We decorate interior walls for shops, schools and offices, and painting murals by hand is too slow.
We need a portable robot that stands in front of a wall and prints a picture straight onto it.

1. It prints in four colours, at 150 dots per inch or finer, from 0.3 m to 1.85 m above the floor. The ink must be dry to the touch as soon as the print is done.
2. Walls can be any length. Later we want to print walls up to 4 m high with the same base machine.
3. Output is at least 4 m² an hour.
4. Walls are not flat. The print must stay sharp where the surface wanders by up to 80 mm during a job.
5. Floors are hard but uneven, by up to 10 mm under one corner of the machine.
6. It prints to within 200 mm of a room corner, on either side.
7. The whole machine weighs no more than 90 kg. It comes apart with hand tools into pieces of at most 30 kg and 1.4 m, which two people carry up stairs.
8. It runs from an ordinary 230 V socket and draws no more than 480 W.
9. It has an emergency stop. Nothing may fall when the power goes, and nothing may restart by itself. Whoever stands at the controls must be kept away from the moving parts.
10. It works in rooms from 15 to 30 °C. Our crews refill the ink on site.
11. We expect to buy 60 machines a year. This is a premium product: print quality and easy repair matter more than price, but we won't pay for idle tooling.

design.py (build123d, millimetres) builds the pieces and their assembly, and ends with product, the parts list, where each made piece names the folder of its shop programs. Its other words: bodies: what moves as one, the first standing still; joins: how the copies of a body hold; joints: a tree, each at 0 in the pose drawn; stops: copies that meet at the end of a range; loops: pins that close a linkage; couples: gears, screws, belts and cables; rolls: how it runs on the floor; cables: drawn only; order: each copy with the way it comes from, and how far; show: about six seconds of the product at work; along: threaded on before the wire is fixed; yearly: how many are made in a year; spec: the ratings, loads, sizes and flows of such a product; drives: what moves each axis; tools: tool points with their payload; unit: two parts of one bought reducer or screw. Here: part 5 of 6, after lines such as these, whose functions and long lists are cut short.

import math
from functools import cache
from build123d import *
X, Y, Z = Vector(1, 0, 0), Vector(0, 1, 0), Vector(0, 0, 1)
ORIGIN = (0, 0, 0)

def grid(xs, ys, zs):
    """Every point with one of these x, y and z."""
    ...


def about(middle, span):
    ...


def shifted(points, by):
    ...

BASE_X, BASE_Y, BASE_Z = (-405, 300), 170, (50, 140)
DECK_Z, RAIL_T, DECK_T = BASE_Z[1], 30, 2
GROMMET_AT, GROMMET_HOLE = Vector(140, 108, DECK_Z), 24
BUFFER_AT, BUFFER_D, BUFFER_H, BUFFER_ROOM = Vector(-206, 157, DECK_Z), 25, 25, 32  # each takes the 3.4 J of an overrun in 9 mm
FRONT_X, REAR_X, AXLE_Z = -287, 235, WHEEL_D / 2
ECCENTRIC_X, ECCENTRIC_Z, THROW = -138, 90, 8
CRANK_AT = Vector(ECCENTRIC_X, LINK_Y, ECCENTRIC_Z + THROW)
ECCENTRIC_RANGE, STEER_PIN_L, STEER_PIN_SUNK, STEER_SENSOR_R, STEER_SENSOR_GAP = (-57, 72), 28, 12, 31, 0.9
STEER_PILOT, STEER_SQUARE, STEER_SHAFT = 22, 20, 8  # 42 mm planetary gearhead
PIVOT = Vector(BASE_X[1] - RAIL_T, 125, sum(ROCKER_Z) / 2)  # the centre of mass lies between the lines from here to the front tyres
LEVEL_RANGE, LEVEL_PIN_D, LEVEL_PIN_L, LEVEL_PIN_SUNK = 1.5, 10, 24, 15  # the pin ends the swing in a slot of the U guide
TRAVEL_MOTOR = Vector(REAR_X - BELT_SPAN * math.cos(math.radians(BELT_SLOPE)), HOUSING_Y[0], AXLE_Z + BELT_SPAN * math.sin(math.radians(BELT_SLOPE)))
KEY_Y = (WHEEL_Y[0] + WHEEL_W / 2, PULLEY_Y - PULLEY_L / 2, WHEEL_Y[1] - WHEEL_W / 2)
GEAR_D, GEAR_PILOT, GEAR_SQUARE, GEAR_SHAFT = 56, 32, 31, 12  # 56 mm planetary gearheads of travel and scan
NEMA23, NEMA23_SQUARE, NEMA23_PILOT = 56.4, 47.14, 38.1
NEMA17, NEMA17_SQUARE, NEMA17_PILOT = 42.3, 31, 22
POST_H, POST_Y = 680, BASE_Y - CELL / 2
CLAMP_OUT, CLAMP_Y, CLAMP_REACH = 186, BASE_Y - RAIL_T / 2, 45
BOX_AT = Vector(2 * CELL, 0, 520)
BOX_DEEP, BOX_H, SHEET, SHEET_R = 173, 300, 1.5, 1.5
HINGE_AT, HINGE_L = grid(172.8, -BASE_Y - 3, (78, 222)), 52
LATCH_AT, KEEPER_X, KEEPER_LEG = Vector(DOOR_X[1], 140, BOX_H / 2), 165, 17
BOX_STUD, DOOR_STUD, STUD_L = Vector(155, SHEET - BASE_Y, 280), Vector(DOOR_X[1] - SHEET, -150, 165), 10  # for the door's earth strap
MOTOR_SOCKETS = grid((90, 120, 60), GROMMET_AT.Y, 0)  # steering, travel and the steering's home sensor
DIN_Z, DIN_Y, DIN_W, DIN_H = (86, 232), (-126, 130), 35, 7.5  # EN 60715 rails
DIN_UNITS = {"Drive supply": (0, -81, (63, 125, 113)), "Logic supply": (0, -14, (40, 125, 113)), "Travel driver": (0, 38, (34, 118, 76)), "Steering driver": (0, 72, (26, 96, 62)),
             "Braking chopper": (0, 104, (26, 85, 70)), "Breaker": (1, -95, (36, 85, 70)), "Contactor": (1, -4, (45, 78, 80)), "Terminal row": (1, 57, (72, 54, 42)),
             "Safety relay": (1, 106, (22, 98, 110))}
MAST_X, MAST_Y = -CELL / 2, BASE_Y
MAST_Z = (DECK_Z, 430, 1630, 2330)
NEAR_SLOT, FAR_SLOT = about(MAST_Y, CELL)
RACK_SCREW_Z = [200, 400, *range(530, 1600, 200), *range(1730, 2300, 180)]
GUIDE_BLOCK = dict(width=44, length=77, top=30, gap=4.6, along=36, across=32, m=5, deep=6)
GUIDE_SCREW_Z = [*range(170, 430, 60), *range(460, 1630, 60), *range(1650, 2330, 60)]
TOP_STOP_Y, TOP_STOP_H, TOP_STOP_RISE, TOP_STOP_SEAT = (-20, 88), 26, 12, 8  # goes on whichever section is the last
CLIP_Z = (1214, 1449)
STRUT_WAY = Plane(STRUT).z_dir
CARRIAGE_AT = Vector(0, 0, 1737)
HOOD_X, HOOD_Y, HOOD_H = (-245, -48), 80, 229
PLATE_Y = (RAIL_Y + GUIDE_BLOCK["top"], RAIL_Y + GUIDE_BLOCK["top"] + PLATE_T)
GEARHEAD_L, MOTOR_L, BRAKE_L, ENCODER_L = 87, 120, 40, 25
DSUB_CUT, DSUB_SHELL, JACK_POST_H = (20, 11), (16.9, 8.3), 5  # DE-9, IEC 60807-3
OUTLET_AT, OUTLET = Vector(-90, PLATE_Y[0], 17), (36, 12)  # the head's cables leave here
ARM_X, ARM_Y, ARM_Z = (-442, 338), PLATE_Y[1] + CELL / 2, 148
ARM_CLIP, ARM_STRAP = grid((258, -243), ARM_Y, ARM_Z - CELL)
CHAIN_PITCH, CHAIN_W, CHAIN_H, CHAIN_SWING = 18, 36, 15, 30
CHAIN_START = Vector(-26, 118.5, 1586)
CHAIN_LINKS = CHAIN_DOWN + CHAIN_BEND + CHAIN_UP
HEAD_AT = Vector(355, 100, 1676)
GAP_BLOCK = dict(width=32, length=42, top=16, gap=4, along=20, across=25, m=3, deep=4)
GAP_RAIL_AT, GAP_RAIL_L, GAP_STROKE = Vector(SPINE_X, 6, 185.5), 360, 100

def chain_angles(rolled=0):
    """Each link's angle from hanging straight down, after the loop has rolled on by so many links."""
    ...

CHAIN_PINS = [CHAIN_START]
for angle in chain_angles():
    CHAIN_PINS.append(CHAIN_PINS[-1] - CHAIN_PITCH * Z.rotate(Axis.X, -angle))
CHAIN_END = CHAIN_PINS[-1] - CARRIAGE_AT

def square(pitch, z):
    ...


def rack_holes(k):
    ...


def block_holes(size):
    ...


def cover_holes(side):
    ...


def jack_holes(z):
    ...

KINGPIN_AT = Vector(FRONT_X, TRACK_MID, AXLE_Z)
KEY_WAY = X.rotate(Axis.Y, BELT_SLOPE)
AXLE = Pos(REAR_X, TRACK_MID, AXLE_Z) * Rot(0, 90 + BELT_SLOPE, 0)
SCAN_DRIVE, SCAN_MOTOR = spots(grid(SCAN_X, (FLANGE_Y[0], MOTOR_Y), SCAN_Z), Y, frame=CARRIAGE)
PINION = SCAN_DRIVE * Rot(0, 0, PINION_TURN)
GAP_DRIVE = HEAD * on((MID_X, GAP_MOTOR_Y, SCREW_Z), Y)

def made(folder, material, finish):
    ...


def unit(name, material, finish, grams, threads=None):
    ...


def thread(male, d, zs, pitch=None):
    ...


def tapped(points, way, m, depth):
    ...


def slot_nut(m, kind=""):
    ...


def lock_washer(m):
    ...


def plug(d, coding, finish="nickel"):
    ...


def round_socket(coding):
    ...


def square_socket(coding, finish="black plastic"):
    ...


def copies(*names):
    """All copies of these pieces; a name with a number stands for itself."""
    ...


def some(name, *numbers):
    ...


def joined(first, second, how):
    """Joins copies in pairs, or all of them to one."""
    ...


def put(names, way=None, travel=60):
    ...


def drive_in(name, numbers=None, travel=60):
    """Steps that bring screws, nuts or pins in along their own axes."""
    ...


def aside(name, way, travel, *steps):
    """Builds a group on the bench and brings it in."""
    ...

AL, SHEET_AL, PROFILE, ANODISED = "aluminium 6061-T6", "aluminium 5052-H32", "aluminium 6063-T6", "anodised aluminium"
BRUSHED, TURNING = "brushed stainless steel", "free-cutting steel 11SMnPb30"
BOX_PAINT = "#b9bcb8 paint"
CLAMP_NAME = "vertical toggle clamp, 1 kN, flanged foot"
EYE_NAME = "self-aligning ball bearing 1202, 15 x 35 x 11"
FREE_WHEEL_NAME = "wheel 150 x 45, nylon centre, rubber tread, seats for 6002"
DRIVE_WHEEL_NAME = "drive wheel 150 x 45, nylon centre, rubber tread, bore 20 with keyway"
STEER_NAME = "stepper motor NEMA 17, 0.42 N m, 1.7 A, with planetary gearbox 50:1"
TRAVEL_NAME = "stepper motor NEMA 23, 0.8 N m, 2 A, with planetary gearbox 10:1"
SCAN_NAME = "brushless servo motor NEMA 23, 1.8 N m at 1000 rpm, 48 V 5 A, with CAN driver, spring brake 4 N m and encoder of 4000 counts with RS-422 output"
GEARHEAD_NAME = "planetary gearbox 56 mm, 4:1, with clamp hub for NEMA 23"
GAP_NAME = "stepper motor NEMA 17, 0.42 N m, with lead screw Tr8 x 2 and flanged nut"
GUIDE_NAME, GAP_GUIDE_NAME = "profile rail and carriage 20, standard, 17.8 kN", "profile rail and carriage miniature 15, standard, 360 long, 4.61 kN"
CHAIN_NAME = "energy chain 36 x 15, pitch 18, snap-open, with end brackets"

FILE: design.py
STOP_NAME, SWITCH_NAME = "emergency stop switch 22 mm, head 40, twist release, 2 NC", "rotary main switch 230 V 16 A, 2 poles"
INLET_NAME = "twist-lock mains inlet with plug and cap, 250 V 16 A"
LAMP_NAME, COMPOSITE = "panel indicator lamp 8 mm, LED, 24 V DC", "mild steel strip with sintered bronze and PTFE lining"
# Codings of IEC 61076-2 and keyed inserts: no plug fits a neighbouring socket that carries something else
CAN_BUS, ENCODER_BUS, SENSOR_LINE = "A-coded, 5 poles, 4 A", "A-coded, 8 poles, 2 A", "A-coded, 4 poles, 4 A"
SUPPLY_LINE, MOTOR_LINE, STEERING_LINE = "L-coded, 5 poles, 16 A", "T-coded, 4 poles, 12 A", "K-coded, 4 poles and earth, 12 A"
POWER_INSERT, BUS_INSERT, USB_INSERT, LAN_INSERT = "keyed, 5 poles, 16 A", "keyed, 8 poles, 5 A", "USB insert", "RJ45 insert"
RESET_NAME = "push button switch 22 mm, blue, 1 NO, IP65"
BUFFER = unit("rubber buffer 25 x 25, 70 Shore A, 250 N/mm, with one stud M6", "rubber", "black rubber", 22, thread(True, 6, (0, -10)))
WELD_STUD = unit("earthing weld stud M4 x 10 with wide flange, aluminium", "aluminium", "aluminium", 0.4, thread(True, 4, (1, STUD_L)))
CABLE_CLIP = unit("cable clip for slot 8", "PA6", "black plastic", 6)

PIECES = {
    # Platform
    "Near rail": made("near_rail", AL, ANODISED),
    "Far rail": made("far_rail", AL, ANODISED),
    "Front rail": made("front_rail", AL, ANODISED),
    "Rear rail": made("rear_rail", AL, ANODISED),
    "Corner screw": {"bought": "ISO4762 M8x40"},
    "Deck bar": made("deck_bar", AL, ANODISED),
    "Bar dowel": {"bought": "ISO2338 6x20"},
    "Bar screw": {"bought": "ISO4762 M6x35"},
    "Front deck": made("front_deck", SHEET_AL, ANODISED),
    "Rear deck": made("rear_deck", SHEET_AL, ANODISED),
    "Deck screw": {"bought": "ISO7380 M5x10"},
    "Grommet": unit("rubber grommet 24 x 18 x 2", "rubber", "black rubber", 3),
    "Buffer": BUFFER,
    "Frame earth washer": unit("toothed lock washer DIN 6798 A 4.3", "steel", "zinc steel", 0.1),
    "Frame earth screw": {"bought": "ISO7380 M4x8"},
    "Toggle clamp": unit(CLAMP_NAME, "steel", "zinc steel", 150),
    "Clamp grip": unit(CLAMP_NAME, "PVC", "#a01820 plastic", 12),
    "Clamp screw": {"bought": "ISO7380 M4x8"},
    # Steering
    "Kingpin block": made("kingpin_block", AL, ANODISED),
    "Kingpin block screw": {"bought": "ISO4762 M8x40"},
    "Kingpin": made("kingpin", "steel C45", "ground steel"),
    "Kingpin shim": unit("shim ring 20 x 28 x 1, steel, DIN 988", "steel", "steel", 2.4),
    "Kingpin spring": unit("disc spring DIN 2093 C, 40 x 20.4 x 1, free height 2.3", "spring steel", "blackened steel", 7.3),
    "Steering beam": made("steering_beam", AL, ANODISED),
    "Thrust pad": made("thrust_pad", "acetal (POM)", "black plastic"),
    "Kingpin bush": unit("flanged composite bush 20 x 23 x 11.5, flange 30", COMPOSITE, "tin-plated steel", 12),
    "Stub axle": made("stub_axle", "steel C45", "blackened steel"),
    "Axle eye inner": unit(EYE_NAME, "bearing steel", "steel", 20),
    "Crank eye inner": unit(EYE_NAME, "bearing steel", "steel", 20),
    "Eye outer": unit(EYE_NAME, "bearing steel", "steel", 29),
    "Steering link": made("steering_link", AL, ANODISED),
    "Guide sleeve": unit("spacer sleeve 6.2 x 10 x 13.5", "steel", "zinc steel", 5.1),
    "Guide washer": unit("nylon washer 6.4 x 24 x 1.5", "PA6", "light grey plastic", 0.7),
    "Guide screw": {"bought": "ISO7380 M6x25"},
    "Near spacer": unit("spacer ring 15 x 20 x 4.5", "steel", "zinc steel", 4.7),
    "Far spacer": unit("spacer ring 15 x 20 x 15.5", "steel", "zinc steel", 16.3),
    "Wheel spacer": unit("spacer sleeve 15 x 20 x 27", "steel", "zinc steel", 28.4),
    "Wheel bearing inner": {"bought": "BEARING 6002"},
    "Wheel bearing outer": {"bought": "BEARING 6002"},
    "Free wheel": unit(FREE_WHEEL_NAME, "PA6", "#d5d9de plastic", 420),
    "Free tyre": unit(FREE_WHEEL_NAME, "rubber", "black rubber", 170),
    "Stub washer": unit("large or penny washer ISO7093 M6, 18 x 1.6, zinc steel", "steel", "zinc steel", 2.8),
    "Stub lock washer": lock_washer(6),
    "Stub screw": {"bought": "ISO4762 M6x12"},
    "Eccentric bush": unit("sintered bronze bush 30 x 36 x 30", "sintered bronze", "bronze", 72.8),
    "Eccentric": made("eccentric", TURNING, "blackened steel"),
    "Eccentric screw": {"bought": "ISO4026 M5x16"},
    "Steering stop pin": {"bought": "ISO2338 6x28"},
    "Crank pin": made("crank_pin", TURNING, "blackened steel"),
    "Crank washer": unit("large or penny washer ISO7093 M6, 18 x 1.6, zinc steel", "steel", "zinc steel", 2.8),
    "Crank lock washer": lock_washer(6),
    "Crank screw": {"bought": "ISO7380 M6x25"},
    "Motor bridge": made("motor_bridge", AL, ANODISED),
    "Bridge screw": {"bought": "ISO4762 M5x30"},
    "Steering motor": unit(STEER_NAME, "steel", "black paint", 590, tapped(square(STEER_SQUARE, 0), -Z, 3, 7)),
    "Steering shaft": unit(STEER_NAME, "steel", "steel", 15),
    "Steering motor screw": {"bought": "ISO7380 M3x10"},
    "Steering sensor": unit("inductive sensor M8 x 1, 24 V, 2 mm", "brass", "nickel", 12, thread(True, 8, (0, 30), 1)),
    "Steering sensor nut": unit("lock nut M8 x 1", "brass", "nickel", 2, thread(False, 8, (0, 3), 1)),
    # Rocker and travel drive
    "Rocker": made("rocker", AL, ANODISED),
    "Rocker bush": unit("flanged composite bush 16 x 18 x 12, flange 24", COMPOSITE, "tin-plated steel", 6.5),
    "Rocker pin": made("rocker_pin", "steel C45", "ground steel"),
    "Pivot washer": unit("large or penny washer ISO7093 M8, 24 x 2, zinc steel", "steel", "zinc steel", 6.2),
    "Pivot lock washer": lock_washer(8),
    "Pivot screw": {"bought": "ISO4762 M8x16"},
    "Rocker stop pin": {"bought": "ISO2338 10x24"},
    "U guide": made("u_guide", "acetal (POM)", "black plastic"),
    "U guide screw": {"bought": "ISO4762 M5x25"},
    "Motor housing": made("motor_housing", AL, ANODISED),
    "Bearing housing": made("bearing_housing", AL, ANODISED),
    "Housing screw": {"bought": "ISO4762 M6x30"},
    "Axle bearing outer": {"bought": "BEARING 6004"},
    "Axle bearing inner": {"bought": "BEARING 6004"},
    "Bearing retainer": made("bearing_retainer", SHEET_AL, ANODISED),
    "Retainer screw": {"bought": "ISO7380 M5x12"},
    "Motor plate": made("motor_plate", AL, ANODISED),
    "Motor plate screw": {"bought": "ISO7380 M5x20"},
    "Tension screw": {"bought": "ISO7380 M5x30"},
    "Travel motor": unit(TRAVEL_NAME, "steel", "black paint", 1520, tapped(square(GEAR_SQUARE, 0), -Z, 5, 10)),
    "Travel motor screw": {"bought": "ISO7380 M5x16"},
    "Travel shaft": unit(TRAVEL_NAME, "steel", "steel", 70),
    "Travel key": unit("parallel key DIN 6885 A 4 x 4 x 20", "steel", "steel", 2.4),
    "Motor pulley": unit("timing pulley HTD 5M, 18 teeth, 25 mm belt, bore 12, keyway", "aluminium", "aluminium", 43, tapped([Vector(0, 6, 4)], Y, 4, 5)),
    "Pulley screw": {"bought": "ISO4026 M4x5"},
    "Axle pulley": unit("timing pulley HTD 5M, 36 teeth, 25 mm belt, bore 20, keyway", "aluminium", "aluminium", 178),
    "Belt": unit("timing belt HTD 5M, 25 wide, endless, 350 long, 70 teeth", "rubber", "black rubber", 31),
    "Drive axle": made("drive_axle", "hardened shaft steel", "ground steel"),
    "Axle key": unit("parallel key DIN 6885 A 6 x 6 x 22", "steel", "steel", 6),
    "Near sleeve": made("near_sleeve", AL, ANODISED),
    "Pulley sleeve": made("pulley_sleeve", AL, ANODISED),
    "Middle sleeve": made("middle_sleeve", AL, ANODISED),
    "Far sleeve": made("far_sleeve", AL, ANODISED),
    "Drive wheel": unit(DRIVE_WHEEL_NAME, "PA6", "#c9d0da plastic", 480),
    "Drive tyre": unit(DRIVE_WHEEL_NAME, "rubber", "black rubber", 170),
    "Hub disc": made("hub_disc", TURNING, "zinc steel"),
    "Hub lock washer": lock_washer(8),
    "Hub screw": {"bought": "ISO7380 M8x20"},
    # Cabinet frame
    "Near post": made("near_post", PROFILE, ANODISED),
    "Far post": made("far_post", PROFILE, ANODISED),
    "Cross beam": made("cross_beam", PROFILE, ANODISED),
    "Frame screw": {"bought": "ISO4762 M8x45"},
    "Post fascia": made("post_fascia", SHEET_AL, ANODISED),
    "Brace": made("brace", SHEET_AL, ANODISED),
    "Brace screw": {"bought": "ISO7380 M8x16"},
    "Brace nut": slot_nut(8),
    "Gusset": made("gusset", SHEET_AL, "#6d7178 paint"),
    "Gusset screw": {"bought": "ISO7380 M8x14"},
    "Gusset nut": slot_nut(8),
    "Gusset dowel": {"bought": "ISO2338 8x20"},
    "Cabinet screw": {"bought": "ISO4762 M8x16"},
    "End cap": unit("profile end cap 40 x 40 with ribbed peg", "PA6", "dark grey plastic", 5),
    # Electrical box
    "Electrical box": made("electrical_box", SHEET_AL, BOX_PAINT),
    "Box door": made("box_door", SHEET_AL, BOX_PAINT),
    "Door seal": unit("door seal of soft closed-cell EPDM foam, T-section 16 x 3.5, cut and bonded to a frame", "foam", "black rubber", 24),
    "Latch keeper": made("latch_keeper", SHEET_AL, BOX_PAINT),
    "Box washer": unit("toothed lock washer DIN 6798 A 6.4", "steel", "zinc steel", 0.3),
    "Box screw": {"bought": "ISO7380 M6x12"},
    "Box nut": slot_nut(6, ", with earthing teeth"),
    "Hinge post": unit("weld-on frame knuckle for 52 mm cabinet hinge, aluminium", "aluminium", BOX_PAINT, 2),
    "Hinge pin": unit("hinge pin 3 x 52", "steel", "zinc steel", 3),
    "Hinge leaf": unit("weld-on door leaf for 52 mm cabinet hinge, aluminium", "aluminium", BOX_PAINT, 5.5),
    "Latch housing": unit("quarter-turn cabinet latch M20", "zinc", "black paint", 30, thread(True, 20, (0, -18), 1)),
    "Latch cam": unit("quarter-turn cabinet latch M20", "steel", "zinc steel", 32),
    "Latch nut": unit("panel nut M20 x 1", "brass", "nickel", 4, thread(False, 20, (0, 3), 1)),
    "Stop button": unit(STOP_NAME, "PA6", "#b81c22 plastic", 30, thread(True, 22, (0, -14), 1)),
    "Stop collar": unit(STOP_NAME, "PA6", "#e0c030 plastic", 12),
    "Stop contacts": unit(STOP_NAME, "PA6", "black plastic", 40, thread(False, 22, (-SHEET, -15), 1)),
    "Reset button": unit(RESET_NAME, "PA6", "#2050b0 plastic", 14, thread(True, 22, (0, -14), 1)),
    "Reset contacts": unit(RESET_NAME, "PA6", "black plastic", 24, thread(False, 22, (-SHEET, -15), 1)),
    "Main switch knob": unit(SWITCH_NAME, "PA6", "black plastic", 30, thread(True, 22, (0, -14), 1)),
    "Main switch": unit(SWITCH_NAME, "PA6", "black plastic", 80, thread(False, 22, (-SHEET, -15), 1)),
    "Box fan": unit("fan 80 x 25, 24 V 2 W", "PBT", "black plastic", 85),
    "Fan guard": unit("wire finger guard 80 mm", "steel", "chrome", 14),
    "Fan screw": {"bought": "ISO7380 M4x35"},
    "Fan nut": {"bought": "ISO4032 M4"},
    "Earth screw": {"bought": "ISO7380 M4x12"},
    "Earth washer": unit("toothed lock washer DIN 6798 A 4.3", "steel", "zinc steel", 0.1),
    "Earth nut": {"bought": "ISO4032 M4"},
    "Box stud": WELD_STUD,
    "Box stud washer": unit("toothed lock washer DIN 6798 A 4.3", "steel", "zinc steel", 0.1),
    "Box stud nut": {"bought": "ISO4032 M4"},
    "Door stud": WELD_STUD,
    "Door stud washer": unit("toothed lock washer DIN 6798 A 4.3", "steel", "zinc steel", 0.1),
    "Door stud nut": {"bought": "ISO4032 M4"},
    "Mains inlet": unit(INLET_NAME, "PA6", "black plastic", 25),
    "Mains plug": unit(INLET_NAME, "PA6", "black plastic", 35),
    "Plug boot": unit(INLET_NAME, "PA6", "#e8a820 plastic", 4),
    "Plug latch": unit(INLET_NAME, "PA6", "#e8a820 plastic", 1),
    "Inlet screw": {"bought": "TAPPING 2.9x9.5"},
    "Bus socket": round_socket(CAN_BUS),
    "Bus socket nut": unit("panel nut M12 x 1", "brass", "nickel", 2, thread(False, 12, (0, 3), 1)),
    "Bus plug": plug(12, CAN_BUS),
    "Power socket": square_socket(POWER_INSERT),
    "Power socket nut": unit("panel nut M20 x 1", "brass", "nickel", 4, thread(False, 20, (0, 3), 1)),
    "Power plug": plug(20, POWER_INSERT, "grey plastic"),
    "Steering socket": round_socket(STEERING_LINE),
    "Travel socket": round_socket(MOTOR_LINE),
    "Sensor socket": round_socket(SENSOR_LINE),
    "Platform socket nut": unit("panel nut M12 x 1", "brass", "nickel", 2, thread(False, 12, (0, 3), 1)),
    "Steering plug": plug(12, STEERING_LINE),
    "Travel plug": plug(12, MOTOR_LINE),
    "Sensor plug": plug(12, SENSOR_LINE),
    "Mounting rail": unit("top-hat rail EN 60715, 35 x 7.5", "steel", "zinc steel", 90),
    "Mounting rail screw": {"bought": "ISO7380 M5x8"},
    "Mounting rail nut": {"bought": "ISO4032 M5"},
    "Drive supply": unit("power supply 100-240 V to 48 V 5 A, 240 W, 150 % for 3 s, with rail clip", "aluminium", "aluminium", 1000),
    "Logic supply": unit("power supply 100-240 V to 24 V 6.5 A, 156 W, with rail clip", "aluminium", "aluminium", 600),
    "Travel driver": unit("CANopen stepper driver 48 V 4.2 A, with rail clip", "aluminium", "black paint", 280),
    "Steering driver": unit("CANopen stepper driver 48 V 2.2 A, with home input and rail clip", "aluminium", "black paint", 150),
    "Breaker": unit("circuit breaker (resettable fuse) 2 poles 230 V 6 A, with rail clip", "PA6", "light grey plastic", 220),
    "Contactor": unit("contactor 3 poles 20 A, coil 24 V, with mirror contact and rail clip", "PA6", "grey plastic", 300),
    "Terminal row": unit("terminal block, 12 ways, two of them earth terminals, 24 A, with rail clip", "PA6", "grey plastic", 140),
    "Braking chopper": unit("braking chopper 54 V with resistor 100 W, with rail clip", "aluminium", "aluminium", 260),
    "Safety relay": unit("safety relay 24 V, two channels, monitored reset, 3 contacts of 8 A, with rail clip", "PA6", "#e0c030 plastic", 190),
    # Mast
    "Parking profile": made("parking_profile", PROFILE, ANODISED),
    "Lower mast": made("lower_mast", PROFILE, ANODISED),
    "Mast extension": made("mast_extension", PROFILE, ANODISED),
    "Parking rack": unit("helical rack module 2, 24 x 24, 280 long", "steel C45", "steel", 1148, tapped(rack_holes(0), -X, 6, 12)),
    "Parking guide rail": unit(GUIDE_NAME, "bearing steel", "ground steel", 619),
    "Lower rack": unit("helical rack module 2, 24 x 24, 1200 long", "steel C45", "steel", 4920, tapped(rack_holes(1), -X, 6, 12)),
    "Lower guide rail": unit(GUIDE_NAME, "bearing steel", "ground steel", 2652),
    "Upper rack": unit("helical rack module 2, 24 x 24, 700 long", "steel C45", "steel", 2870, tapped(rack_holes(2), -X, 6, 12)),
    "Upper guide rail": unit(GUIDE_NAME, "bearing steel", "ground steel", 1547),
    "Rack screw": {"bought": "ISO4762 M6x35"},
    "Rail screw": {"bought": "ISO4762 M5x18"},
    "Rail nut": slot_nut(5),
    "Top stop": made("top_stop", AL, ANODISED),
    "Top buffer": BUFFER,
    "Stop screw": {"bought": "ISO4762 M8x25"},
    "Mast pin": {"bought": "ISO2338 6x20"},
    "Mast diamond pin": unit("diamond locating pin, hardened, shank 6 m6 x 10, head 5.98 x 10 with 1 mm lands", "steel", "steel", 3.5),
    "Joint screw": {"bought": "ISO4762 M8x40"},
    "Mast foot": made("mast_foot", AL, "aluminium"),
    "Mast foot screw": {"bought": "ISO4762 M8x35"},
    "Foot block screw": {"bought": "ISO4762 M8x45"},
    "Mast screw": {"bought": "ISO4762 M8x35"},
    "Mast nut": slot_nut(8),
    "Mast clip": CABLE_CLIP,
    "Mast clip screw": {"bought": "ISO4762 M5x12"},
    "Mast clip nut": slot_nut(5),
    # Strut and guard
    "Strut foot": made("strut_foot", AL, ANODISED),
    "Strut foot screw": {"bought": "ISO4762 M8x20"},
    "Strut knuckle": made("strut_knuckle", AL, ANODISED),
    "Strut": made("strut", PROFILE, ANODISED),
    "Strut head": made("strut_head", AL, ANODISED),
    "Strut fascia": made("strut_fascia", SHEET_AL, ANODISED),
    "Knuckle screw": {"bought": "ISO4762 M8x25"},
    "Strut head screw": {"bought": "ISO4762 M8x40"},
    "Strut pivot screw": {"bought": "ISO7380 M6x40"},
    "Strut screw": {"bought": "ISO4762 M8x50"},
    "Strut nut": slot_nut(8),
    "Side pane": made("side_pane", "acrylic", "clear"),
    "Wing pane": made("wing_pane", "acrylic", "clear"),
    "Pane screw": {"bought": "ISO7380 M4x12"},
    "Wing pane screw": {"bought": "ISO7380 M4x14"},
    "Pane washer": unit("nylon washer 4.3 x 12 x 1", "PA6", "white plastic", 0.1),
    "Pane nut": slot_nut(4),
    "Pane tab": made("pane_tab", SHEET_AL, ANODISED),
    "Tab screw": {"bought": "ISO7380 M4x12"},
    "Tab slot nut": slot_nut(4),
    "Tab bolt": {"bought": "ISO7380 M4x10"},
    "Tab nut": {"bought": "ISO4032 M4"},
    "Wing screw": {"bought": "ISO7380 M4x12"},
    "Wing nut": {"bought": "ISO4032 M4"},
    "Pane angle": made("pane_angle", SHEET_AL, ANODISED),
    "Angle screw": {"bought": "ISO7380 M6x14"},
    "Angle slot nut": slot_nut(6),
    "Angle bolt": {"bought": "ISO7380 M4x14"},
    "Angle nut": {"bought": "ISO4032 M4"},
    # Energy chain
    "Anchor plate": made("anchor_plate", SHEET_AL, ANODISED),
    "Anchor screw": {"bought": "ISO7380 M5x14"},
    "Anchor nut": slot_nut(5),

    "Chain fixed end": unit(CHAIN_NAME, "PA6", "black plastic", 5),
    "Fixed end screw": {"bought": "ISO7380 M3x5"},
    "Chain link": unit(CHAIN_NAME, "PA6", "black plastic", 4),
    "Chain moving end": unit(CHAIN_NAME, "PA6", "black plastic", 5),
    "Moving end screw": {"bought": "ISO7380 M3x5"},
    # Carriage
    "Carriage plate": made("carriage_plate", AL, ANODISED),
    "Guide block": unit(GUIDE_NAME, "bearing steel", "ground steel", 300, tapped(block_holes(GUIDE_BLOCK), -Z, 5, 6)),
    "Block screw": {"bought": "ISO4762 M5x12"},
    "Outlet grommet": unit("oval rubber grommet 36 x 12, split", "rubber", "black rubber", 3),
    "Gear block": made("gear_block", AL, ANODISED),
    "Stop bar": made("stop_bar", AL, ANODISED),
    "Plate screw": {"bought": "ISO4762 M6x20"},
    "Gear flange": made("gear_flange", AL, ANODISED),
    "Flange screw": {"bought": "ISO4762 M6x25"},
    "Scan gearhead": unit(GEARHEAD_NAME, "steel", "aluminium", 850, tapped(square(GEAR_SQUARE, 0), -Z, 5, 10) + tapped(square(NEMA23_SQUARE, -GEARHEAD_L), Z, 4, 10)),
    "Gearhead screw": {"bought": "ISO4762 M5x12"},
    "Scan shaft": unit(GEARHEAD_NAME, "steel", "steel", 130, thread(False, 5, (36.5, 24.5))),
    "Input hub": unit(GEARHEAD_NAME, "steel", "steel", 40),
    "Pinion key": unit("parallel key DIN 6885 A 4 x 4 x 20", "steel", "steel", 2.4),
    "Pinion": made("pinion", "alloy steel 42CrMo4", "blackened steel"),
    "Pinion washer": unit("large or penny washer ISO7093 M5, 15 x 1, zinc steel", "steel", "zinc steel", 1.2),
    "Pinion lock washer": lock_washer(5),
    "Pinion screw": {"bought": "ISO4762 M5x12"},
    "Scan motor": unit(SCAN_NAME, "steel", "black paint", 1350, tapped(cover_holes(-1), X, 3, 8) + tapped(cover_holes(1), -X, 3, 8)),
    "Scan rotor": unit(SCAN_NAME, "steel", "steel", 520),
    "Scan brake": unit(SCAN_NAME, "steel", "blackened steel", 520),
    "Scan encoder": unit(SCAN_NAME, "PA6", "black plastic", 40),
    "Scan motor screw": {"bought": "ISO4762 M4x12"},
    "Motor cover": made("motor_cover", PROFILE, ANODISED),
    "End cover": made("end_cover", SHEET_AL, ANODISED),
    "Cover screw": {"bought": "ISO7380 M3x8"},
    "End cover screw": {"bought": "TAPPING 2.9x6.5"},
    "Motor socket": unit("D-sub panel socket, 9 poles, turned contacts 7.5 A, with M3 inserts", "steel", "nickel", 7, tapped(jack_holes(-SHEET), -Z, 3, 4)),
    "Jack post": unit("D-sub jack post M3 x 5", "brass", "nickel", 1, thread(True, 3, (0, -6)) + thread(False, 3, (JACK_POST_H, 0.5))),
    "Motor plug": unit("D-sub connector with hood, 9 poles, turned contacts 7.5 A", "ABS", "light grey plastic", 15),
    "Motor plug screw": {"bought": "ISO4762 M3x6"},
    "Chain bracket": made("chain_bracket", SHEET_AL, ANODISED),
    "Bracket screw": {"bought": "ISO7380 M4x10"},
    "Bracket nut": {"bought": "ISO4032 M4"},
    "Hood": made("hood", SHEET_AL, ANODISED),
    "Hood screw": {"bought": "ISO7380 M4x10"},
    "Tie screw": {"bought": "ISO7380 M3x6"},
    "Tie mount": unit("cable tie mount with M3 insert", "PA6", "white plastic", 1, thread(False, 3, (0, 6))),
    "Home plate": made("home_plate", AL, ANODISED),
    "Home plate screw": {"bought": "ISO7380 M4x16"},
    "Home plate nut": {"bought": "ISO4032 M4"},
    "Home sensor": unit("diffuse optical sensor M8 x 1, 24 V, 20 mm, NPN open collector", "brass", "nickel", 15, thread(True, 8, (0, 40), 1)),
    "Home sensor nut": unit("lock nut M8 x 1", "brass", "nickel", 2, thread(False, 8, (0, 3), 1)),
    "Socket panel": made("socket_panel", SHEET_AL, ANODISED),
    "Chain bus socket": round_socket(CAN_BUS),
    "Chain supply socket": round_socket(SUPPLY_LINE),
    "Motor supply socket": round_socket(MOTOR_LINE),
    "Motor signal socket": round_socket(ENCODER_BUS),
    "Panel socket nut": unit("panel nut M12 x 1", "brass", "nickel", 2, thread(False, 12, (0, 3), 1)),
    "Chain bus plug": plug(12, CAN_BUS),
    "Chain supply plug": plug(12, SUPPLY_LINE),
    "Motor supply plug": plug(12, MOTOR_LINE, "black plastic"),
    "Motor signal plug": plug(12, ENCODER_BUS, "black plastic"),
    "Network socket": square_socket(LAN_INSERT),
    "Network socket nut": unit("panel nut M20 x 1", "brass", "nickel", 4, thread(False, 20, (0, 3), 1)),
    "Network cap": unit("sealing cap M20", "brass", "nickel", 20, thread(False, 20, (5, 14), 1)),
    "USB socket": unit("USB panel socket M12", "PA6", "black plastic", 8, thread(True, 12, (0, -12), 1)),
    "Power lamp": unit(LAMP_NAME, "brass", "black paint", 4.6, thread(True, 8, (0, -16), 0.75)),
    "Power lamp nut": unit(LAMP_NAME, "brass", "nickel", 0.6, thread(False, 8, (0, 2), 0.75)),
    "Wireless adapter": unit("wireless adapter 5 V 2 W", "ABS", "#d4d8e2 plastic", 45),
    "Computer": unit("single-board computer 5 V 7 W", "FR4", "green plastic", 46),
    "Converter board": made("converter_board", "FR4", "green plastic"),
    "Board spacer": unit("nylon spacer 3.2 x 6 x 6", "PA6", "white plastic", 0.1),
    "Board screw": {"bought": "ISO4762 M3x14"},
    "Cross arm": made("cross_arm", PROFILE, ANODISED),
    "Arm screw": {"bought": "ISO4762 M8x20"},
    "Arm nut": slot_nut(8),
    "Arm pin": {"bought": "ISO2338 6x20"},
    "Drop plate": made("drop_plate", AL, ANODISED),
    "Drop plate pin": {"bought": "ISO2338 6x20"},
    "Drop plate screw": {"bought": "ISO4762 M8x30"},
    "Arm clip": CABLE_CLIP,
    "Arm strap": unit("cable holder for slot 8 with hook-and-loop strap", "PA6", "black plastic", 5),
    "Arm clip screw": {"bought": "ISO4762 M5x12"},
    "Arm clip nut": slot_nut(5),
    # Head
    "Head hanger": made("head_hanger", AL, ANODISED),
    "Head screw": {"bought": "ISO4762 M8x30"},
    "Gap block": unit(GAP_GUIDE_NAME, "bearing steel", "ground steel", 55, tapped(block_holes(GAP_BLOCK), -Z, 3, 4)),
    "Gap block screw": {"bought": "ISO4762 M3x12"},
    "Nut tongue": made("nut_tongue", AL, ANODISED),
    "Tongue screw": {"bought": "ISO4762 M4x16"},
    "Gap nut": unit(GAP_NAME, "brass", "brass", 14, thread(False, 8, (-10, 5), 2)),
    "Gap nut screw": {"bought": "ISO4762 M3x12"},
    "Gap motor": unit(GAP_NAME, "steel", "black paint", 274, tapped(square(NEMA17_SQUARE, 0), -Z, 3, 4.5)),
    "Lead screw": unit(GAP_NAME, "stainless steel 304", "steel", 55, thread(True, 8, (15, 161.9), 2)),
    "Gap motor mount": made("gap_motor_mount", AL, ANODISED),
    "Gap motor screw": {"bought": "ISO7380 M3x12"},
    "Mount screw": {"bought": "ISO4762 M4x12"},
    "Gap rail": unit(GAP_GUIDE_NAME, "bearing steel", "blackened steel", 380),
    "Gap rail screw": {"bought": "ISO4762 M3x12"},
    "Head spine": made("head_spine", AL, ANODISED),
    "Head roof": made("head_roof", AL, ANODISED),
    "Head floor": made("head_floor", AL, ANODISED),
    "Head chassis": made("head_chassis", AL, ANODISED),
    "Nose plate": made("nose_plate", AL, ANODISED),
    "Spine screw": {"bought": "ISO4762 M5x25"},
    "Chassis screw": {"bought": "ISO4762 M3x12"},
    "Nose screw": {"bought": "ISO4762 M3x12"},
    "Left skin": made("left_skin", SHEET_AL, ANODISED),
    "Right skin": made("right_skin", SHEET_AL, ANODISED),
    "Ink hatch": made("ink_hatch", SHEET_AL, ANODISED),
    "Back panel": made("back_panel", SHEET_AL, ANODISED),
    "Skin screw": {"bought": "ISO7380 M3x8"},
    "Hatch screw": unit("flat knurled thumb screw DIN 653 M3 x 8", "steel", "zinc steel", 2.6, thread(True, 3, (0, -8))),
    "Back panel screw": {"bought": "ISO7380 M3x8"},
    "Data socket": square_socket(USB_INSERT, "#b8282c plastic"),
    "Head bus socket": square_socket(BUS_INSERT),
    "Head socket nut": unit("panel nut M20 x 1", "brass", "nickel", 4, thread(False, 20, (0, 3), 1)),
    "Data plug": plug(20, USB_INSERT),
    "Data plug boot": unit(plug(20, USB_INSERT)["bought"], "PVC", "#b8282c plastic", 1),
    "Head plug": plug(20, BUS_INSERT),
    "Supply socket": round_socket(MOTOR_LINE),
    "Supply socket nut": unit("panel nut M12 x 1", "brass", "nickel", 2, thread(False, 12, (0, 3), 1)),
    "Supply plug": plug(12, MOTOR_LINE),
    "Home switch": unit("flat inductive sensor 24 V, 4 mm on all metals, NPN open collector", "PBT", "black plastic", 5),
    "Home switch screw": {"bought": "ISO4762 M3x12"},
    "Main board": made("main_board", "FR4", "green plastic"),
    "Main board spacer": unit("nylon spacer 3.2 x 6 x 6", "PA6", "white plastic", 0.1),
    "Main board screw": {"bought": "ISO4762 M3x14"},
    "Head board": made("head_board", "FR4", "green plastic"),
    "Stack spacer": unit("nylon spacer 3.2 x 6 x 10", "PA6", "white plastic", 0.2),
    "Stack screw": {"bought": "ISO4762 M3x16"},
    "Stack nut": {"bought": "ISO4032 M3"},
    "Head fan": unit("fan 40 x 10, 24 V 1 W", "PBT", "black plastic", 15),
    "Head fan screw": {"bought": "ISO7380 M3x16"},
    "Print head": unit("piezo print head, 128 nozzles, 185 dpi, 8.3 kHz, 35 V, with ink filter, damper, 24 V 5 W warmer and thermistor", "PPS", "black plastic", 16),
    "Print head screw": {"bought": "ISO4762 M3x10"},
    "Lamp sink": made("lamp_sink", PROFILE, ANODISED),
    "Sink screw": {"bought": "ISO4762 M3x16"},
    "Lamp lead bush": unit("silicone cable sleeve 4 x 5.2 x 11", "silicone", "black rubber", 0.1),
    "Lamp pad": unit("thermal pad 37 x 14 x 0.5, graphite, 10 W/m K", "graphite", "dark grey plastic", 0.3),
    "UV lamp": unit("UV LED module 395 nm, 24 V 24 W", "aluminium", "#4a3a80 plastic", 12),
    "UV lamp screw": {"bought": "ISO4762 M3x10"},
    "Fan plate": made("fan_plate", SHEET_AL, ANODISED),
    "Lamp fan": unit("fan 30 x 10, 24 V 1.2 W, 8 m3/h, 45 Pa", "PBT", "black plastic", 8),
    "Lamp fan screw": {"bought": "TAPPING 2.9x9.5"},
    "Fan plate screw, thread lock": {"bought": "ISO7380 M3x8"},
    "Laser spacer": unit("spacer sleeve 3.2 x 6 x 8", "steel", "zinc steel", 1.3),
    "Laser sensor": unit("laser distance sensor 16 to 120 mm, 24 V, 0 to 5 V out", "aluminium", "black paint", 45),
    "Laser screw": {"bought": "ISO4762 M3x40"},
    "Cover magnet": {"bought": "MAGNET 6x3"},
    "Nozzle cover": made("nozzle_cover", "stainless steel 430", BRUSHED),
    "Ink tray": made("ink_tray", SHEET_AL, ANODISED),
    "Tray lid": made("tray_lid", SHEET_AL, ANODISED),
    "Tray screw": {"bought": "ISO7380 M3x8"},
    "Ink bag": unit("refillable foil ink bag 160 ml with outlet tube, filled", "HDPE", "silver plastic", 180),
    "Pinch clamp": unit("tube pinch clip 3 mm", "PP", "white plastic", 1),
    # A syringe on the port fills the bag; with the clamp shut it presses ink and air out through the nozzles
    "Fill port": unit("tube tee 3 mm with self-sealing Luer port and a 6 mbar check valve in its outlet", "PP", "black plastic", 1),
}

PANEL_LINES, FLOOR_LINES = ("Chain bus", "Chain supply", "Motor supply", "Motor signal"), ("Steering", "Travel", "Sensor")
HOOD_SOCKETS, HOOD_PLUGS, FLOOR_SOCKETS, FLOOR_PLUGS = ([f"{line} {half}" for line in lines] for lines in (PANEL_LINES, FLOOR_LINES) for half in ("socket", "plug"))

BODIES = {
    "frame": [],
    "front axle": copies("Steering beam", "Thrust pad", "Kingpin bush", "Stub axle", "Axle eye inner", "Near spacer", "Far spacer", "Wheel spacer", "Wheel bearing inner",
                         "Stub washer", "Stub lock washer", "Stub screw"),
    "eccentric": copies("Crank eye inner", "Eccentric", "Eccentric screw", "Steering stop pin", "Crank pin", "Crank washer", "Crank lock washer", "Crank screw", "Steering shaft"),
    "link": copies("Eye outer", "Steering link"),
    "rocker": copies("Rocker", "Rocker bush", "Rocker stop pin", "Motor housing", "Bearing housing", "Housing screw", "Axle bearing outer", "Bearing retainer", "Retainer screw", "Motor plate",
                     "Motor plate screw", "Tension screw", "Travel motor", "Travel motor screw", "Belt"),
    "drive wheels": copies("Axle bearing inner", "Axle pulley", "Drive axle", "Axle key", "Near sleeve", "Pulley sleeve", "Middle sleeve", "Far sleeve", "Drive wheel",
                           "Drive tyre", *some("Hub disc", 1, 2), *some("Hub lock washer", 1, 2), *some("Hub screw", 1, 2)),
    "motor pulley": copies("Travel shaft", "Travel key", "Motor pulley", "Pulley screw"),
    "door": copies("Box door", "Door seal", "Reset button", "Reset contacts", "Hinge leaf", "Latch housing", "Latch nut", "Door stud", "Door stud washer", "Door stud nut"),
    "latch": copies("Latch cam"),
    "carriage": copies("Chain moving end", "Moving end screw", "Carriage plate", "Guide block", "Block screw", "Outlet grommet", "Gear block", "Stop bar", "Plate screw",
                       "Gear flange", "Flange screw", "Scan gearhead", "Gearhead screw", "Scan motor", "Scan brake", "Scan encoder", "Scan motor screw", "Motor cover",
                       "End cover", "Cover screw", "End cover screw", "Motor socket", "Jack post", "Motor plug", "Motor plug screw", "Chain bracket", "Bracket screw",
                       "Bracket nut", "Hood", "Hood screw", "Tie screw", "Tie mount", "Home plate", "Home plate screw", "Home plate nut", "Home sensor", "Home sensor nut",
                       "Socket panel", *HOOD_SOCKETS, "Panel socket nut", *HOOD_PLUGS, "Network socket", "Network socket nut", "Network cap", "USB socket", "Power lamp",
                       "Power lamp nut", "Wireless adapter", "Computer", "Converter board", "Board spacer", "Board screw", "Cross arm", "Arm screw", "Arm nut", "Arm pin",
                       "Arm clip", "Arm strap", "Arm clip screw", "Arm clip nut", "Drop plate", "Drop plate pin", "Drop plate screw", "Head hanger", "Head screw", "Gap block", "Gap block screw", "Nut tongue", "Tongue screw",
                       "Gap nut", "Gap nut screw"),
    "pinion": copies("Scan shaft", "Pinion key", "Pinion", "Pinion washer", "Pinion lock washer", "Pinion screw"),
    "scan rotor": copies("Input hub", "Scan rotor"),
    "head": copies("Gap motor", "Gap motor mount", "Gap motor screw", "Mount screw", "Gap rail", "Gap rail screw", "Head spine", "Head roof", "Head floor",
                   "Head chassis", "Nose plate", "Spine screw", "Chassis screw", "Nose screw", "Left skin", "Right skin", "Ink hatch", "Back panel", "Skin screw",
                   "Hatch screw", "Back panel screw", "Data socket", "Head bus socket", "Head socket nut", "Head plug", "Supply socket", "Supply socket nut",
                   "Supply plug", "Home switch", "Home switch screw", "Main board", "Main board spacer", "Main board screw", "Head board", "Stack spacer", "Stack screw",
                   "Stack nut", "Head fan", "Head fan screw", "Print head", "Print head screw", "Lamp sink", "Sink screw", "Lamp pad", "UV lamp", "UV lamp screw", "Laser spacer",
                   "Lamp lead bush", "Fan plate", "Lamp fan", "Lamp fan screw", "Fan plate screw, thread lock",
                   "Laser sensor", "Laser screw", "Data plug", "Data plug boot", "Cover magnet", "Nozzle cover", "Ink tray", "Tray lid", "Tray screw", "Ink bag", "Pinch clamp", "Fill port"),
    "lead screw": copies("Lead screw"),
    "near wheel": ["Free wheel-1", "Free tyre-1", *some("Wheel bearing outer", 1, 2)],
    "far wheel": ["Free wheel-2", "Free tyre-2", *some("Wheel bearing outer", 3, 4)],
    **{f"chain link {k}": [f"Chain link-{k}"] for k in range(1, CHAIN_LINKS + 1)},
}


def chain_bends(rolled=0):
    angles = chain_angles(rolled)
    return [b - a for a, b in zip([0] + angles, angles)]


def joint(name, kind, parent, child, at, axis, span=None, **more):
    return {"name": name, "type": kind, "on": parent, "moves": child, "at": at, "axis": axis, **({"range": span} if span else {}), **more}


# The product reaches 4 m with more extensions and a longer chain; the range is that of the one extension fitted
SCAN_RANGE = (DECK_Z + BUFFER_H - CARRIAGE_AT.Z, MAST_Z[-1] + TOP_STOP_RISE - BUFFER_H - (HOOD_H - SHEET) - CARRIAGE_AT.Z)
JOINTS = [
    joint("levelling", "hinge", "frame", "rocker", (REAR_X, PIVOT.Y, PIVOT.Z), X, (-LEVEL_RANGE, LEVEL_RANGE), holds_by="load"),
    joint("travel", "hinge", "rocker", "drive wheels", AXLE.position, Y),
    joint("travel motor", "hinge", "rocker", "motor pulley", TRAVEL_MOTOR, Y),
    joint("steering", "hinge", "frame", "front axle", KINGPIN_AT, Z, (-1.8, 1.8)),
    joint("eccentric", "hinge", "frame", "eccentric", (ECCENTRIC_X, -CLAMP_Y, ECCENTRIC_Z), Y, ECCENTRIC_RANGE),
    joint("link", "ball", "eccentric", "link", CRANK_AT, Y),
    joint("near wheel", "hinge", "front axle", "near wheel", (FRONT_X, KEY_Y[0], AXLE_Z), Y),
    joint("far wheel", "hinge", "front axle", "far wheel", (FRONT_X, KEY_Y[2], AXLE_Z), Y),
    joint("scan", "slide", "frame", "carriage", CARRIAGE_AT + Vector(MAST_X, PLATE_Y[0], HOOD_H / 2), Z, SCAN_RANGE),
    joint("pinion", "hinge", "carriage", "pinion", SCAN_DRIVE.position, Y),
    joint("scan rotor", "hinge", "carriage", "scan rotor", SCAN_MOTOR.position, Y),
    joint("gap", "slide", "carriage", "head", HEAD_AT + GAP_RAIL_AT + GAP_RAIL_L / 2 * Y, Y, about(0, GAP_STROKE)),
    joint("lead screw", "hinge", "head", "lead screw", GAP_DRIVE.position, Y),
    joint("door", "hinge", "frame", "door", BOX_AT + HINGE_AT[0], -Z, (0, 180), after={"latch": 90}, holds_by=["Latch cam-1", "Latch keeper-1"]),
    joint("latch", "hinge", "door", "latch", BOX_AT + LATCH_AT, X, (0, 90), holds_by=["Latch cam-1", "Latch housing-1"]),
    *[joint(f"chain {k + 1}", "hinge", f"chain link {k}" if k else "frame", f"chain link {k + 1}", CHAIN_PINS[k], -X, (-bend, CHAIN_SWING - bend), limp=True)
      for k, bend in enumerate(chain_bends())],
]

JOINS = [
    *joined("Bar dowel", "Near rail", "press"), *joined("Gusset dowel", ["Near rail-1", "Near rail-1", "Far rail-1"], "press"),
    *joined("Kingpin bush", "Steering beam", "press"), *joined("Stub axle", "Steering beam", "press"), *joined("Eye outer", "Steering link", "press"),
    *joined("Wheel bearing outer", "Free wheel", "press"), *joined("Eccentric bush", "Near rail", "press"), *joined("Rocker bush", "Rocker", "press"),
    *joined("Axle bearing outer-1", "Motor housing", "press"), *joined("End cap", copies("Far post", "Near post", "Far post"), "press"),
    *joined("Post fascia", "Near post", "glue"), *joined("Strut fascia", "Strut", "glue"), *joined("Wireless adapter", "Hood", "glue"),  # adhesive tape
    # Welded before box and door are coated, though the order puts them later
    *joined("Box stud", "Electrical box", "weld"), *joined("Door stud", "Box door", "weld"),
    *joined("Hinge post", "Electrical box", "weld"), *joined("Hinge leaf", "Box door", "weld"), *joined("Latch keeper", "Electrical box", "weld"),
    *joined("Mast pin", copies("Parking profile", "Lower mast", "Mast extension"), "press"), *joined("Arm pin", "Cross arm", "press"), *joined("Drop plate pin", "Drop plate", "press"),
    *joined("Mast diamond pin", copies("Parking profile", "Lower mast", "Mast extension"), "press"),
    *joined("Input hub", "Scan rotor", "clamp"), *joined("Ink bag", "Ink tray", "rests"), *joined("Fill port", "Ink bag", "press"),
    *joined("Thrust pad", "Steering beam", "press"), *joined("Steering stop pin", "Eccentric", "press"), *joined("Rocker stop pin", "Rocker", "press"),
    *joined("Door seal", "Box door", "glue"), *joined("Cover magnet", copies("Nose plate", "Head roof"), "glue"), *joined(some("Cover magnet", 3, 4), "Nozzle cover", "magnet"),
    *joined("Pinch clamp", "Ink bag", "clamp"), *joined("Hinge pin", "Hinge post", "press"), *joined("Lamp lead bush", "Lamp sink", "press"),
    *joined("Kingpin", "Kingpin block", "press"), *joined("Rocker pin", "Rear rail", "press"),
    *[[f"{name}-1", f"Mounting rail-{rail + 1}", "clamp"] for name, (rail, _, _) in DIN_UNITS.items()],
]


def mast_steps(k, profile, track, *nuts):
    """Fits one mast section with its rack, rail and pins; the rail is pressed to its flank, and the rack is set to pitch at the joint face with a companion rack."""
    def within(heights):
        return [n for n, z in enumerate(heights, 1) if MAST_Z[k] < z < MAST_Z[k + 1]]

    return [put(profile), put([*some("Rail nut", *within(GUIDE_SCREW_Z)), *nuts], Z, MAST_Z[k + 1] - MAST_Z[k] + 20), put(f"{track} guide rail", Y),
            *drive_in("Rail screw", within(GUIDE_SCREW_Z)), put(f"{track} rack", -X), *drive_in("Rack screw", within(RACK_SCREW_Z)),
            *drive_in("Mast pin", [k + 1]), *drive_in("Mast diamond pin", [k + 1])]


def wheel_steps(k, way):
    inner, outer = ([f"Wheel bearing {ring}-{n}" for ring in ("inner", "outer")] for n in (2 * k - 1, 2 * k))
    return aside(f"free wheel {k}", way, 80, put([f"Free wheel-{k}", f"Free tyre-{k}"]), put(inner, -way), put(f"Wheel spacer-{k}", way), put(outer, way))


def hub_steps(*numbers):
    return [step for name in ("Hub disc", "Hub lock washer", "Hub screw") for step in drive_in(name, numbers)]


def ink_steps(k):
    return [put(f"Ink tray-{k}", X, 80), *drive_in("Tray screw", (2 * k - 1, 2 * k), 80),
            {"group": f"ink bag {k}", "steps": [put(f"Ink bag-{k}"), put(f"Pinch clamp-{k}", Y), put(f"Fill port-{k}", Y)]}, {"put": [f"@ink bag {k}"], "path": [10 * Z, 80 * X]}]


def joint_screw_step(k):
    return {"put": [f"Joint screw-{k}"], "path": [42 * Z, -60 * X]}


PLATFORM_STEPS = [
    put("Rear rail"), put("Rocker pin", -X),
    *aside("rocker", -X, 100,
           put("Rocker"), *drive_in("Rocker bush"), put("Rocker stop pin", -Y), put(["Motor housing", "Bearing housing"], -Z), *drive_in("Housing screw"),
           put(["Axle bearing outer-1", "Axle bearing inner-1"], -Y, 80), put("Middle sleeve", Y, 220), put(["Axle bearing outer-2", "Axle bearing inner-2"], Y),
           put("Bearing retainer", Y), *drive_in("Retainer screw"),
           *aside("travel drive", -Y, 250,
                  put("Motor plate"), put(["Travel motor", "Travel shaft"], Y), *drive_in("Travel motor screw"), put("Travel key", KEY_WAY, 10),
                  put("Motor pulley", -Y), put("Pulley screw", KEY_WAY.cross(Y))),
           put("Drive axle", Y, 400), put("Pulley sleeve", -Y, 180), put("Axle key-2", KEY_WAY, 20), put("Axle pulley", -Y, 170),
           {"put": ["Belt-1"], "in_place": "wound"},  # an endless belt, laid over the pulleys with the motor slid in
           put("Tension screw", -X), *drive_in("Motor plate screw")),
    *[put(name, -X) for name in ("Pivot washer", "Pivot lock washer", "Pivot screw")],
    *aside("near side", -Y, 250,
           put("Near rail"), put("Eccentric bush", Y), *drive_in("Bar dowel"), put("U guide", Y), *drive_in("U guide screw"), put("Frame earth washer", Y), put("Frame earth screw", Y),
           *aside("steering drive", Y, 60,
                  put("Motor bridge"), put("Steering sensor", Y), put("Steering sensor nut-1", Y), put("Steering sensor nut-2", -Y), put(["Steering motor", "Steering shaft"], Y),
                  *drive_in("Steering motor screw"), *aside("pinned eccentric", -Y, 60, put("Eccentric"), put("Steering stop pin", -Z)), put("Eccentric screw", Z)),
           *drive_in("Bridge screw")),
    *aside("front end", -Z, 100,
           put("Front rail"), *aside("kingpin", X, 60, put("Kingpin block"), put("Kingpin", -Z)), *drive_in("Kingpin block screw"),
           *aside("front axle", -Z, 40, put("Steering beam"), *drive_in("Kingpin bush"), *drive_in("Stub axle"), put("Thrust pad", Z))),
    *drive_in("Corner screw", range(1, 5)), put("Deck bar", Y), put("Far rail", Y, 200), *drive_in("Corner screw", range(5, 9)), *drive_in("Bar screw"),
    put("Kingpin shim", -Z, 20), put("Kingpin spring", -Z, 20), *hub_steps(3),
    *aside("link", -Y, 80,
           put("Steering link"), put(["Eye outer-1", "Axle eye inner"], -Y), put(["Eye outer-2", "Crank eye inner"], -Y), put("Crank pin", Y)),
    *[put(name, -Y) for name in ("Crank washer", "Crank lock washer", "Crank screw", "Guide sleeve", "Guide washer", "Guide screw", "Near spacer")], put("Far spacer", Y, 80),
    *wheel_steps(1, -Y), *wheel_steps(2, Y), *drive_in("Stub washer"), *drive_in("Stub lock washer"), *drive_in("Stub screw"),
    put("Near sleeve", -Y, 130), put("Far sleeve", Y, 190), put(some("Axle key", 1, 3), KEY_WAY, 20),
    put(["Drive wheel-1", "Drive tyre-1"], -Y), put(["Drive wheel-2", "Drive tyre-2"], Y), *hub_steps(1, 2),
    put(["Front deck", "Rear deck"], Z), *drive_in("Deck screw"), put("Grommet", Z), put("Buffer", Z), *drive_in("Gusset dowel"),
]

CABINET_STEPS = [
    put("Cross beam"), put(some("Pane nut", 1, 2), Y, 260),
    *aside("near post", -Y, 40, put("Near post"), put(some("Brace nut", 1, 2) + some("Gusset nut", 1, 2, 3, 4) + some("Box nut", 1, 2), Z, POST_H)),
    *aside("far post", Y, 40, put("Far post"), put([*some("Brace nut", 3, 4), *some("Gusset nut", 5, 6), *some("Box nut", 3, 4), *some("Pane nut", 4, 5), "Mast nut"], Z, POST_H)),
    *drive_in("Frame screw"), put("Post fascia", -Y), put("Brace", -X, 100), *drive_in("Brace screw", travel=20),
    put("Gusset-1", -X), put(some("Gusset", 2, 3), X), *drive_in("Gusset screw"), *drive_in("End cap"), put("Strut foot", Z), put("Strut foot screw", Z),
    *aside("box", X, 60,
           put("Electrical box"), put("Latch keeper", X), put("Hinge post", -Y), *[put(name, Y, 15) for name in ("Box stud", "Box stud washer", "Box stud nut")],
           put(["Stop button", "Stop collar"], -Y), {"put": ["Stop contacts-1"], "path": [15 * Y, 160 * X]},
           put("Main switch knob", Z), {"put": ["Main switch-1"], "path": [-14 * Z, 170 * X]},
           *[step for k in (0, 1) for step in aside(f"mounting rail {k + 1}", X, 200, put(f"Mounting rail-{k + 1}"), put([n for n, v in DIN_UNITS.items() if v[0] == k], Y, 290))],
           *drive_in("Mounting rail screw"), *drive_in("Mounting rail nut")),
    *drive_in("Box washer"), *drive_in("Box screw"),
    put("Mains inlet", -Y), *drive_in("Inlet screw"), put("Earth screw", -Y), put("Earth washer", Y, 15), put("Earth nut", Y, 15),
    put("Box fan", X, 120), put("Fan guard", -Y), *drive_in("Fan screw"), *drive_in("Fan nut", travel=10),
    put(["Bus socket", "Power socket"], Z), put(["Bus socket nut", "Power socket nut"], -Z, 20), put(FLOOR_SOCKETS, -Z), *drive_in("Platform socket nut", travel=15),
    put("Wing pane", Y, 400), *drive_in("Pane washer", (1, 2, 3)), *drive_in("Wing pane screw"), put("Wing screw", Y), put("Wing nut", -Y, 10),
    {"group": "door", "steps": [put("Box door"), put("Hinge leaf", -Y), put("Latch housing", X), put("Latch nut", -X), put("Latch cam", -X),
                                *[put(name, -X) for name in ("Door stud", "Door stud washer", "Door stud nut", "Door seal")], put("Reset button", X), put("Reset contacts", -X)]},
    {"put": ["@door"], "turn": {"at": BOX_AT + Vector(KEEPER_X, BASE_Y - SHEET - KEEPER_LEG, 0), "axis": Z, "angle": 2}, "path": [-16 * Y, 60 * X]}, put("Hinge pin", Z),
]

CARRIAGE_STEPS = [
    put("Carriage plate"), put("Outlet grommet", Y), put("Guide block", -Y), *drive_in("Block screw"), put(["Gear block", "Stop bar"], -Y), *drive_in("Plate screw"),
    *aside("arm", Y, 40, put("Cross arm"), put(["Arm nut", "Arm clip nut"], X, 600), *drive_in("Arm pin"),
           *aside("drop plate", -X, 40, put("Drop plate"), *drive_in("Drop plate pin")), put("Drop plate screw", -X),
           put(["Arm clip", "Arm strap"], -Z), put("Arm clip screw", -Z)),
    *drive_in("Arm screw"), *drive_in("Board spacer"), put(["Computer", "Converter board"], -Y), *drive_in("Board screw"),
]

SCAN_DRIVE_STEPS = [
    {"group": "scan gear", "steps": [put("Gear flange"), put(["Scan gearhead", "Scan shaft", "Input hub"], -Y), *drive_in("Gearhead screw"),
                                     put("Pinion key", Plane(PINION).x_dir, 10), put("Pinion", Y), put("Pinion washer", Y), put("Pinion lock washer", Y), put("Pinion screw", Y)]},
    {"put": ["@scan gear"], "path": [-4.6 * X, -200 * Y]},
    *drive_in("Flange screw"),
    *aside("hood", -Y, 200,
           put("Hood"), *drive_in("Tie mount", travel=20), *drive_in("Tie screw"), put("Socket panel", -Y), put([*HOOD_SOCKETS, "Network socket", "USB socket", "Power lamp", "Wireless adapter"], -Y),
           put(["Panel socket nut", "Network socket nut", "Power lamp nut"], Y), put("Home plate", -Z), *drive_in("Home plate screw"), *drive_in("Home plate nut"),
           put("Home sensor", -Z), put("Home sensor nut", Z)),
    *drive_in("Hood screw"), put(["Scan motor", "Scan rotor", "Scan brake", "Scan encoder"], -Y), *drive_in("Scan motor screw", travel=200),
    *aside("motor cover", -Y, 100,
           put("Motor cover"), put("Chain bracket", X), *drive_in("Bracket screw"), *drive_in("Bracket nut", travel=10),
           {"put": ["Motor socket-1"], "path": [8 * Z, -50 * Y]}, *drive_in("Jack post"), put("Motor plug", -Z), *drive_in("Motor plug screw"),
           put("End cover", -Y), *drive_in("End cover screw"), put("Chain moving end", Y), *drive_in("Moving end screw")),
    *drive_in("Cover screw"),
]

HEAD_STEPS = [
    put("Head chassis"), put("Home switch", X), *drive_in("Home switch screw"),
    *aside("gap drive", X, 80,
           put("Gap motor mount"), put(["Gap motor", "Lead screw"], -Y, 170), *drive_in("Gap motor screw"), put("Nut tongue", Y, 100), put("Gap nut", Y, 100), *drive_in("Gap nut screw")),
    *drive_in("Mount screw"), *aside("floor", -Z, 60, put("Head floor"), put("Head fan", Z), *drive_in("Head fan screw")), put("Head roof", Z), *drive_in("Chassis screw"),
    *aside("spine", Z, 40, put("Head spine"), put("Gap rail", -X), *drive_in("Gap rail screw"), put("Gap block", Y, 240)), *drive_in("Spine screw"),
    *drive_in("Main board spacer"),
    *aside("boards", X, 80, put("Main board"), *drive_in("Stack spacer"), *drive_in("Head board"), *drive_in("Stack screw"), *drive_in("Stack nut")),
    *drive_in("Main board screw"),
    *aside("nose", Y, 60,
           put("Nose plate"), *drive_in("Print head"), *drive_in("Print head screw"),
           *[step for k in (1, 2) for step in aside(f"lamp sink {k}", -Y, 60, put(f"Lamp sink-{k}"), put(f"Lamp lead bush-{k}", Y))], *drive_in("Sink screw"),
           put("Lamp pad", Y), put("UV lamp", Y), *drive_in("UV lamp screw"), *drive_in("Laser spacer"), put("Laser sensor", -Y), *drive_in("Laser screw"),
           *aside("lamp fans", X, 40, put("Fan plate"), put("Lamp fan", -X), *drive_in("Lamp fan screw")), *drive_in("Fan plate screw, thread lock")),
    *drive_in("Nose screw"), *drive_in("Cover magnet"), put("Nozzle cover", Z), *[step for k in range(1, 5) for step in ink_steps(k)],
    put("Tray lid", X, 80), *drive_in("Tray screw", (9, 10), 80),
    *aside("back", -Y, 40,
           put("Back panel"), put(["Data socket", "Head bus socket", "Supply socket"], -Y), put(["Head socket nut", "Supply socket nut"], Y)),
    *drive_in("Back panel screw"), put("Left skin", -X), put("Right skin", X), *drive_in("Skin screw"), put("Ink hatch", X), *drive_in("Hatch screw"),
    put("Head hanger", -X), *drive_in("Gap block screw"), *drive_in("Tongue screw"),
]

ORDER = [
    *PLATFORM_STEPS,
    *aside("cabinet", Z, 40, *CABINET_STEPS), *drive_in("Cabinet screw", travel=200),
    *[put([f"Toggle clamp-{k}", f"Clamp grip-{k}"], Z) for k in (1, 2, 3)], *drive_in("Clamp screw", travel=200),
    *aside("parking profile", Y, 100, *mast_steps(0, "Parking profile", "Parking"), put("Mast foot", -Z), put("Mast foot screw", -Z)),
    *drive_in("Foot block screw"), *drive_in("Mast screw", [1]),
    *aside("lower mast", Z, 20, *mast_steps(1, "Lower mast", "Lower", "Angle slot nut"), put(["Mast clip nut", "Tab slot nut", "Anchor nut"], Z, 450), *drive_in("Mast clip"), *drive_in("Mast clip screw"),
           put("Anchor plate", -Y), put("Anchor screw", -Y), put("Chain fixed end", -Y), *drive_in("Fixed end screw")),
    joint_screw_step(1), *drive_in("Mast screw", (2, 3)),
    put("Pane angle", Y), *drive_in("Angle screw"), *drive_in("Angle bolt"), *drive_in("Pane washer", (4, 5)), *drive_in("Angle nut"),
    *aside("mast extension", Z, 40, *mast_steps(2, "Mast extension", "Upper"), put("Strut nut", Z, 450)), joint_screw_step(2),
    *aside("carriage", Z, 650, *CARRIAGE_STEPS), *SCAN_DRIVE_STEPS, *aside("top stop", Z, 60, put("Top stop"), put("Top buffer", -Z)), put("Stop screw", Z),
    *aside("strut", STRUT_WAY, 60,
           put("Strut"), put("Pane nut-3", -STRUT_WAY), put("Strut fascia", STRUT_WAY.cross(-X)), put("Strut knuckle", -STRUT_WAY), put("Knuckle screw", -STRUT_WAY),
           put("Strut head", STRUT_WAY), put("Strut head screw", STRUT_WAY, 90)),
    put("Strut pivot screw", X), put("Strut screw", X), put("Side pane", -X), *drive_in("Pane screw"),
    put("Pane tab", X), put("Tab screw", X), put("Tab bolt", -X), put("Tab nut", X),
    *aside("head", X, 40, *HEAD_STEPS), put("Head screw", X),
    *[{"put": [link], "in_place": "opened"} for link in copies("Chain link")],  # the chain comes whole and snaps onto its two ends
    put(["Bus plug", "Power plug"], Z), put(FLOOR_PLUGS, -Z), put([*HOOD_PLUGS, "Head plug", "Supply plug", "Network cap"], -Y), put(["Data plug", "Data plug boot"], -Y),
    put(["Mains plug", "Plug boot", "Plug latch"], -Y),
]


def cable(d, finish, *runs):
    """A cable through runs of (body, origin, points); it follows the line through its points."""
    path = [(body, Vector(origin) + Vector(p)) for body, origin, points in runs for p in points]
    ways = [(b[1] - a[1]).normalized() for a, b in zip(path, path[1:])]
    return {"d": d, "finish": finish, "through": [[body, p, (a + b).normalized()] for (body, p), a, b in zip(path, ways[:1] + ways, ways + ways[-1:])]}


def terminal(name, side, y=0, out=140):
    """From a terminal on the upper or lower ledge of a unit in the box, toward the door."""
    rail, middle, (_, high, deep) = DIN_UNITS[name]
    return grid((SHEET + DIN_H + deep - 12, out), middle + y, DIN_Z[rail] + side * (high / 2 - 7))


def box_wire(d, colour, start, end, *via):
    return cable(d, f"{colour} plastic", ("frame", BOX_AT, [*start, *via, *end[::-1]]))


def platform_cable(d, k, lane, *runs):
    """From a plug under the box, through the deck's grommet."""
    return cable(d, "grey plastic", ("frame", BOX_AT + MOTOR_SOCKETS[k], [-40 * Z, -60 * Z]), ("frame", GROMMET_AT + Vector(lane), [200 * Z, 60 * Z, -12 * Z]), *runs)


def chain_cable(colour, side, rise, arch):
    """From the box up the mast, through the chain and over the motor to the carriage."""
    x, y = CHAIN_START.X + 6 * side, NEAR_SLOT - 10.5 * side
    mast = [(9, y, 1060), *grid(9, y, CLIP_Z), (18, y - 10, 1540), (10, 110, 1600 - 6 * side), (x + 14, 104, 1622 - 5 * side), (x, 115, 1602)]
    links = [(f"chain link {k + 1}", 6 * side * X, [(CHAIN_PINS[k] + CHAIN_PINS[k + 1]) / 2]) for k in range(0, CHAIN_LINKS, 2)]
    return cable(7, f"{colour} plastic", ("frame", ORIGIN, rise + mast), *links, ("carriage", CARRIAGE_AT, [(x, CHAIN_END.Y, 180), (x, CHAIN_END.Y, 200), *arch]))


def head_cable(d, side, level, source, loop):
    """From the carriage along the arm, under the head and into its back."""
    lane, x = Vector(4 * side, 0, 4 * level), OUTLET_AT.X + 8 * side + 3.5 * level
    arm = [*source, (x, PLATE_Y[0] - 12, OUTLET_AT.Z), (x, PLATE_Y[1] + 4, OUTLET_AT.Z), (x + 35, 280 - 4 * side, OUTLET_AT.Z + 4 * level), (43, 280 - 4 * side, 36 + 4 * level), (120, 276 - 4 * side, 69 + 6 * level),
           *grid((220, 244, 268), ARM_Y - 10.5 * side, ARM_CLIP.Z - 9 + 3 * level)]
    slack = shifted([Vector(-68, 158, 118), Vector(-66, 148, 34), Vector(-52, 135, -30), Vector(-16, 118, -49), Vector(30, 85, -28), Vector(84, 58, -8), Vector(92, 45, 50)], lane)
    return cable(d, "grey plastic", ("carriage", CARRIAGE_AT, arm), ("carriage", HEAD_AT, slack[:3]), ("head", HEAD_AT, slack[3:] + loop))
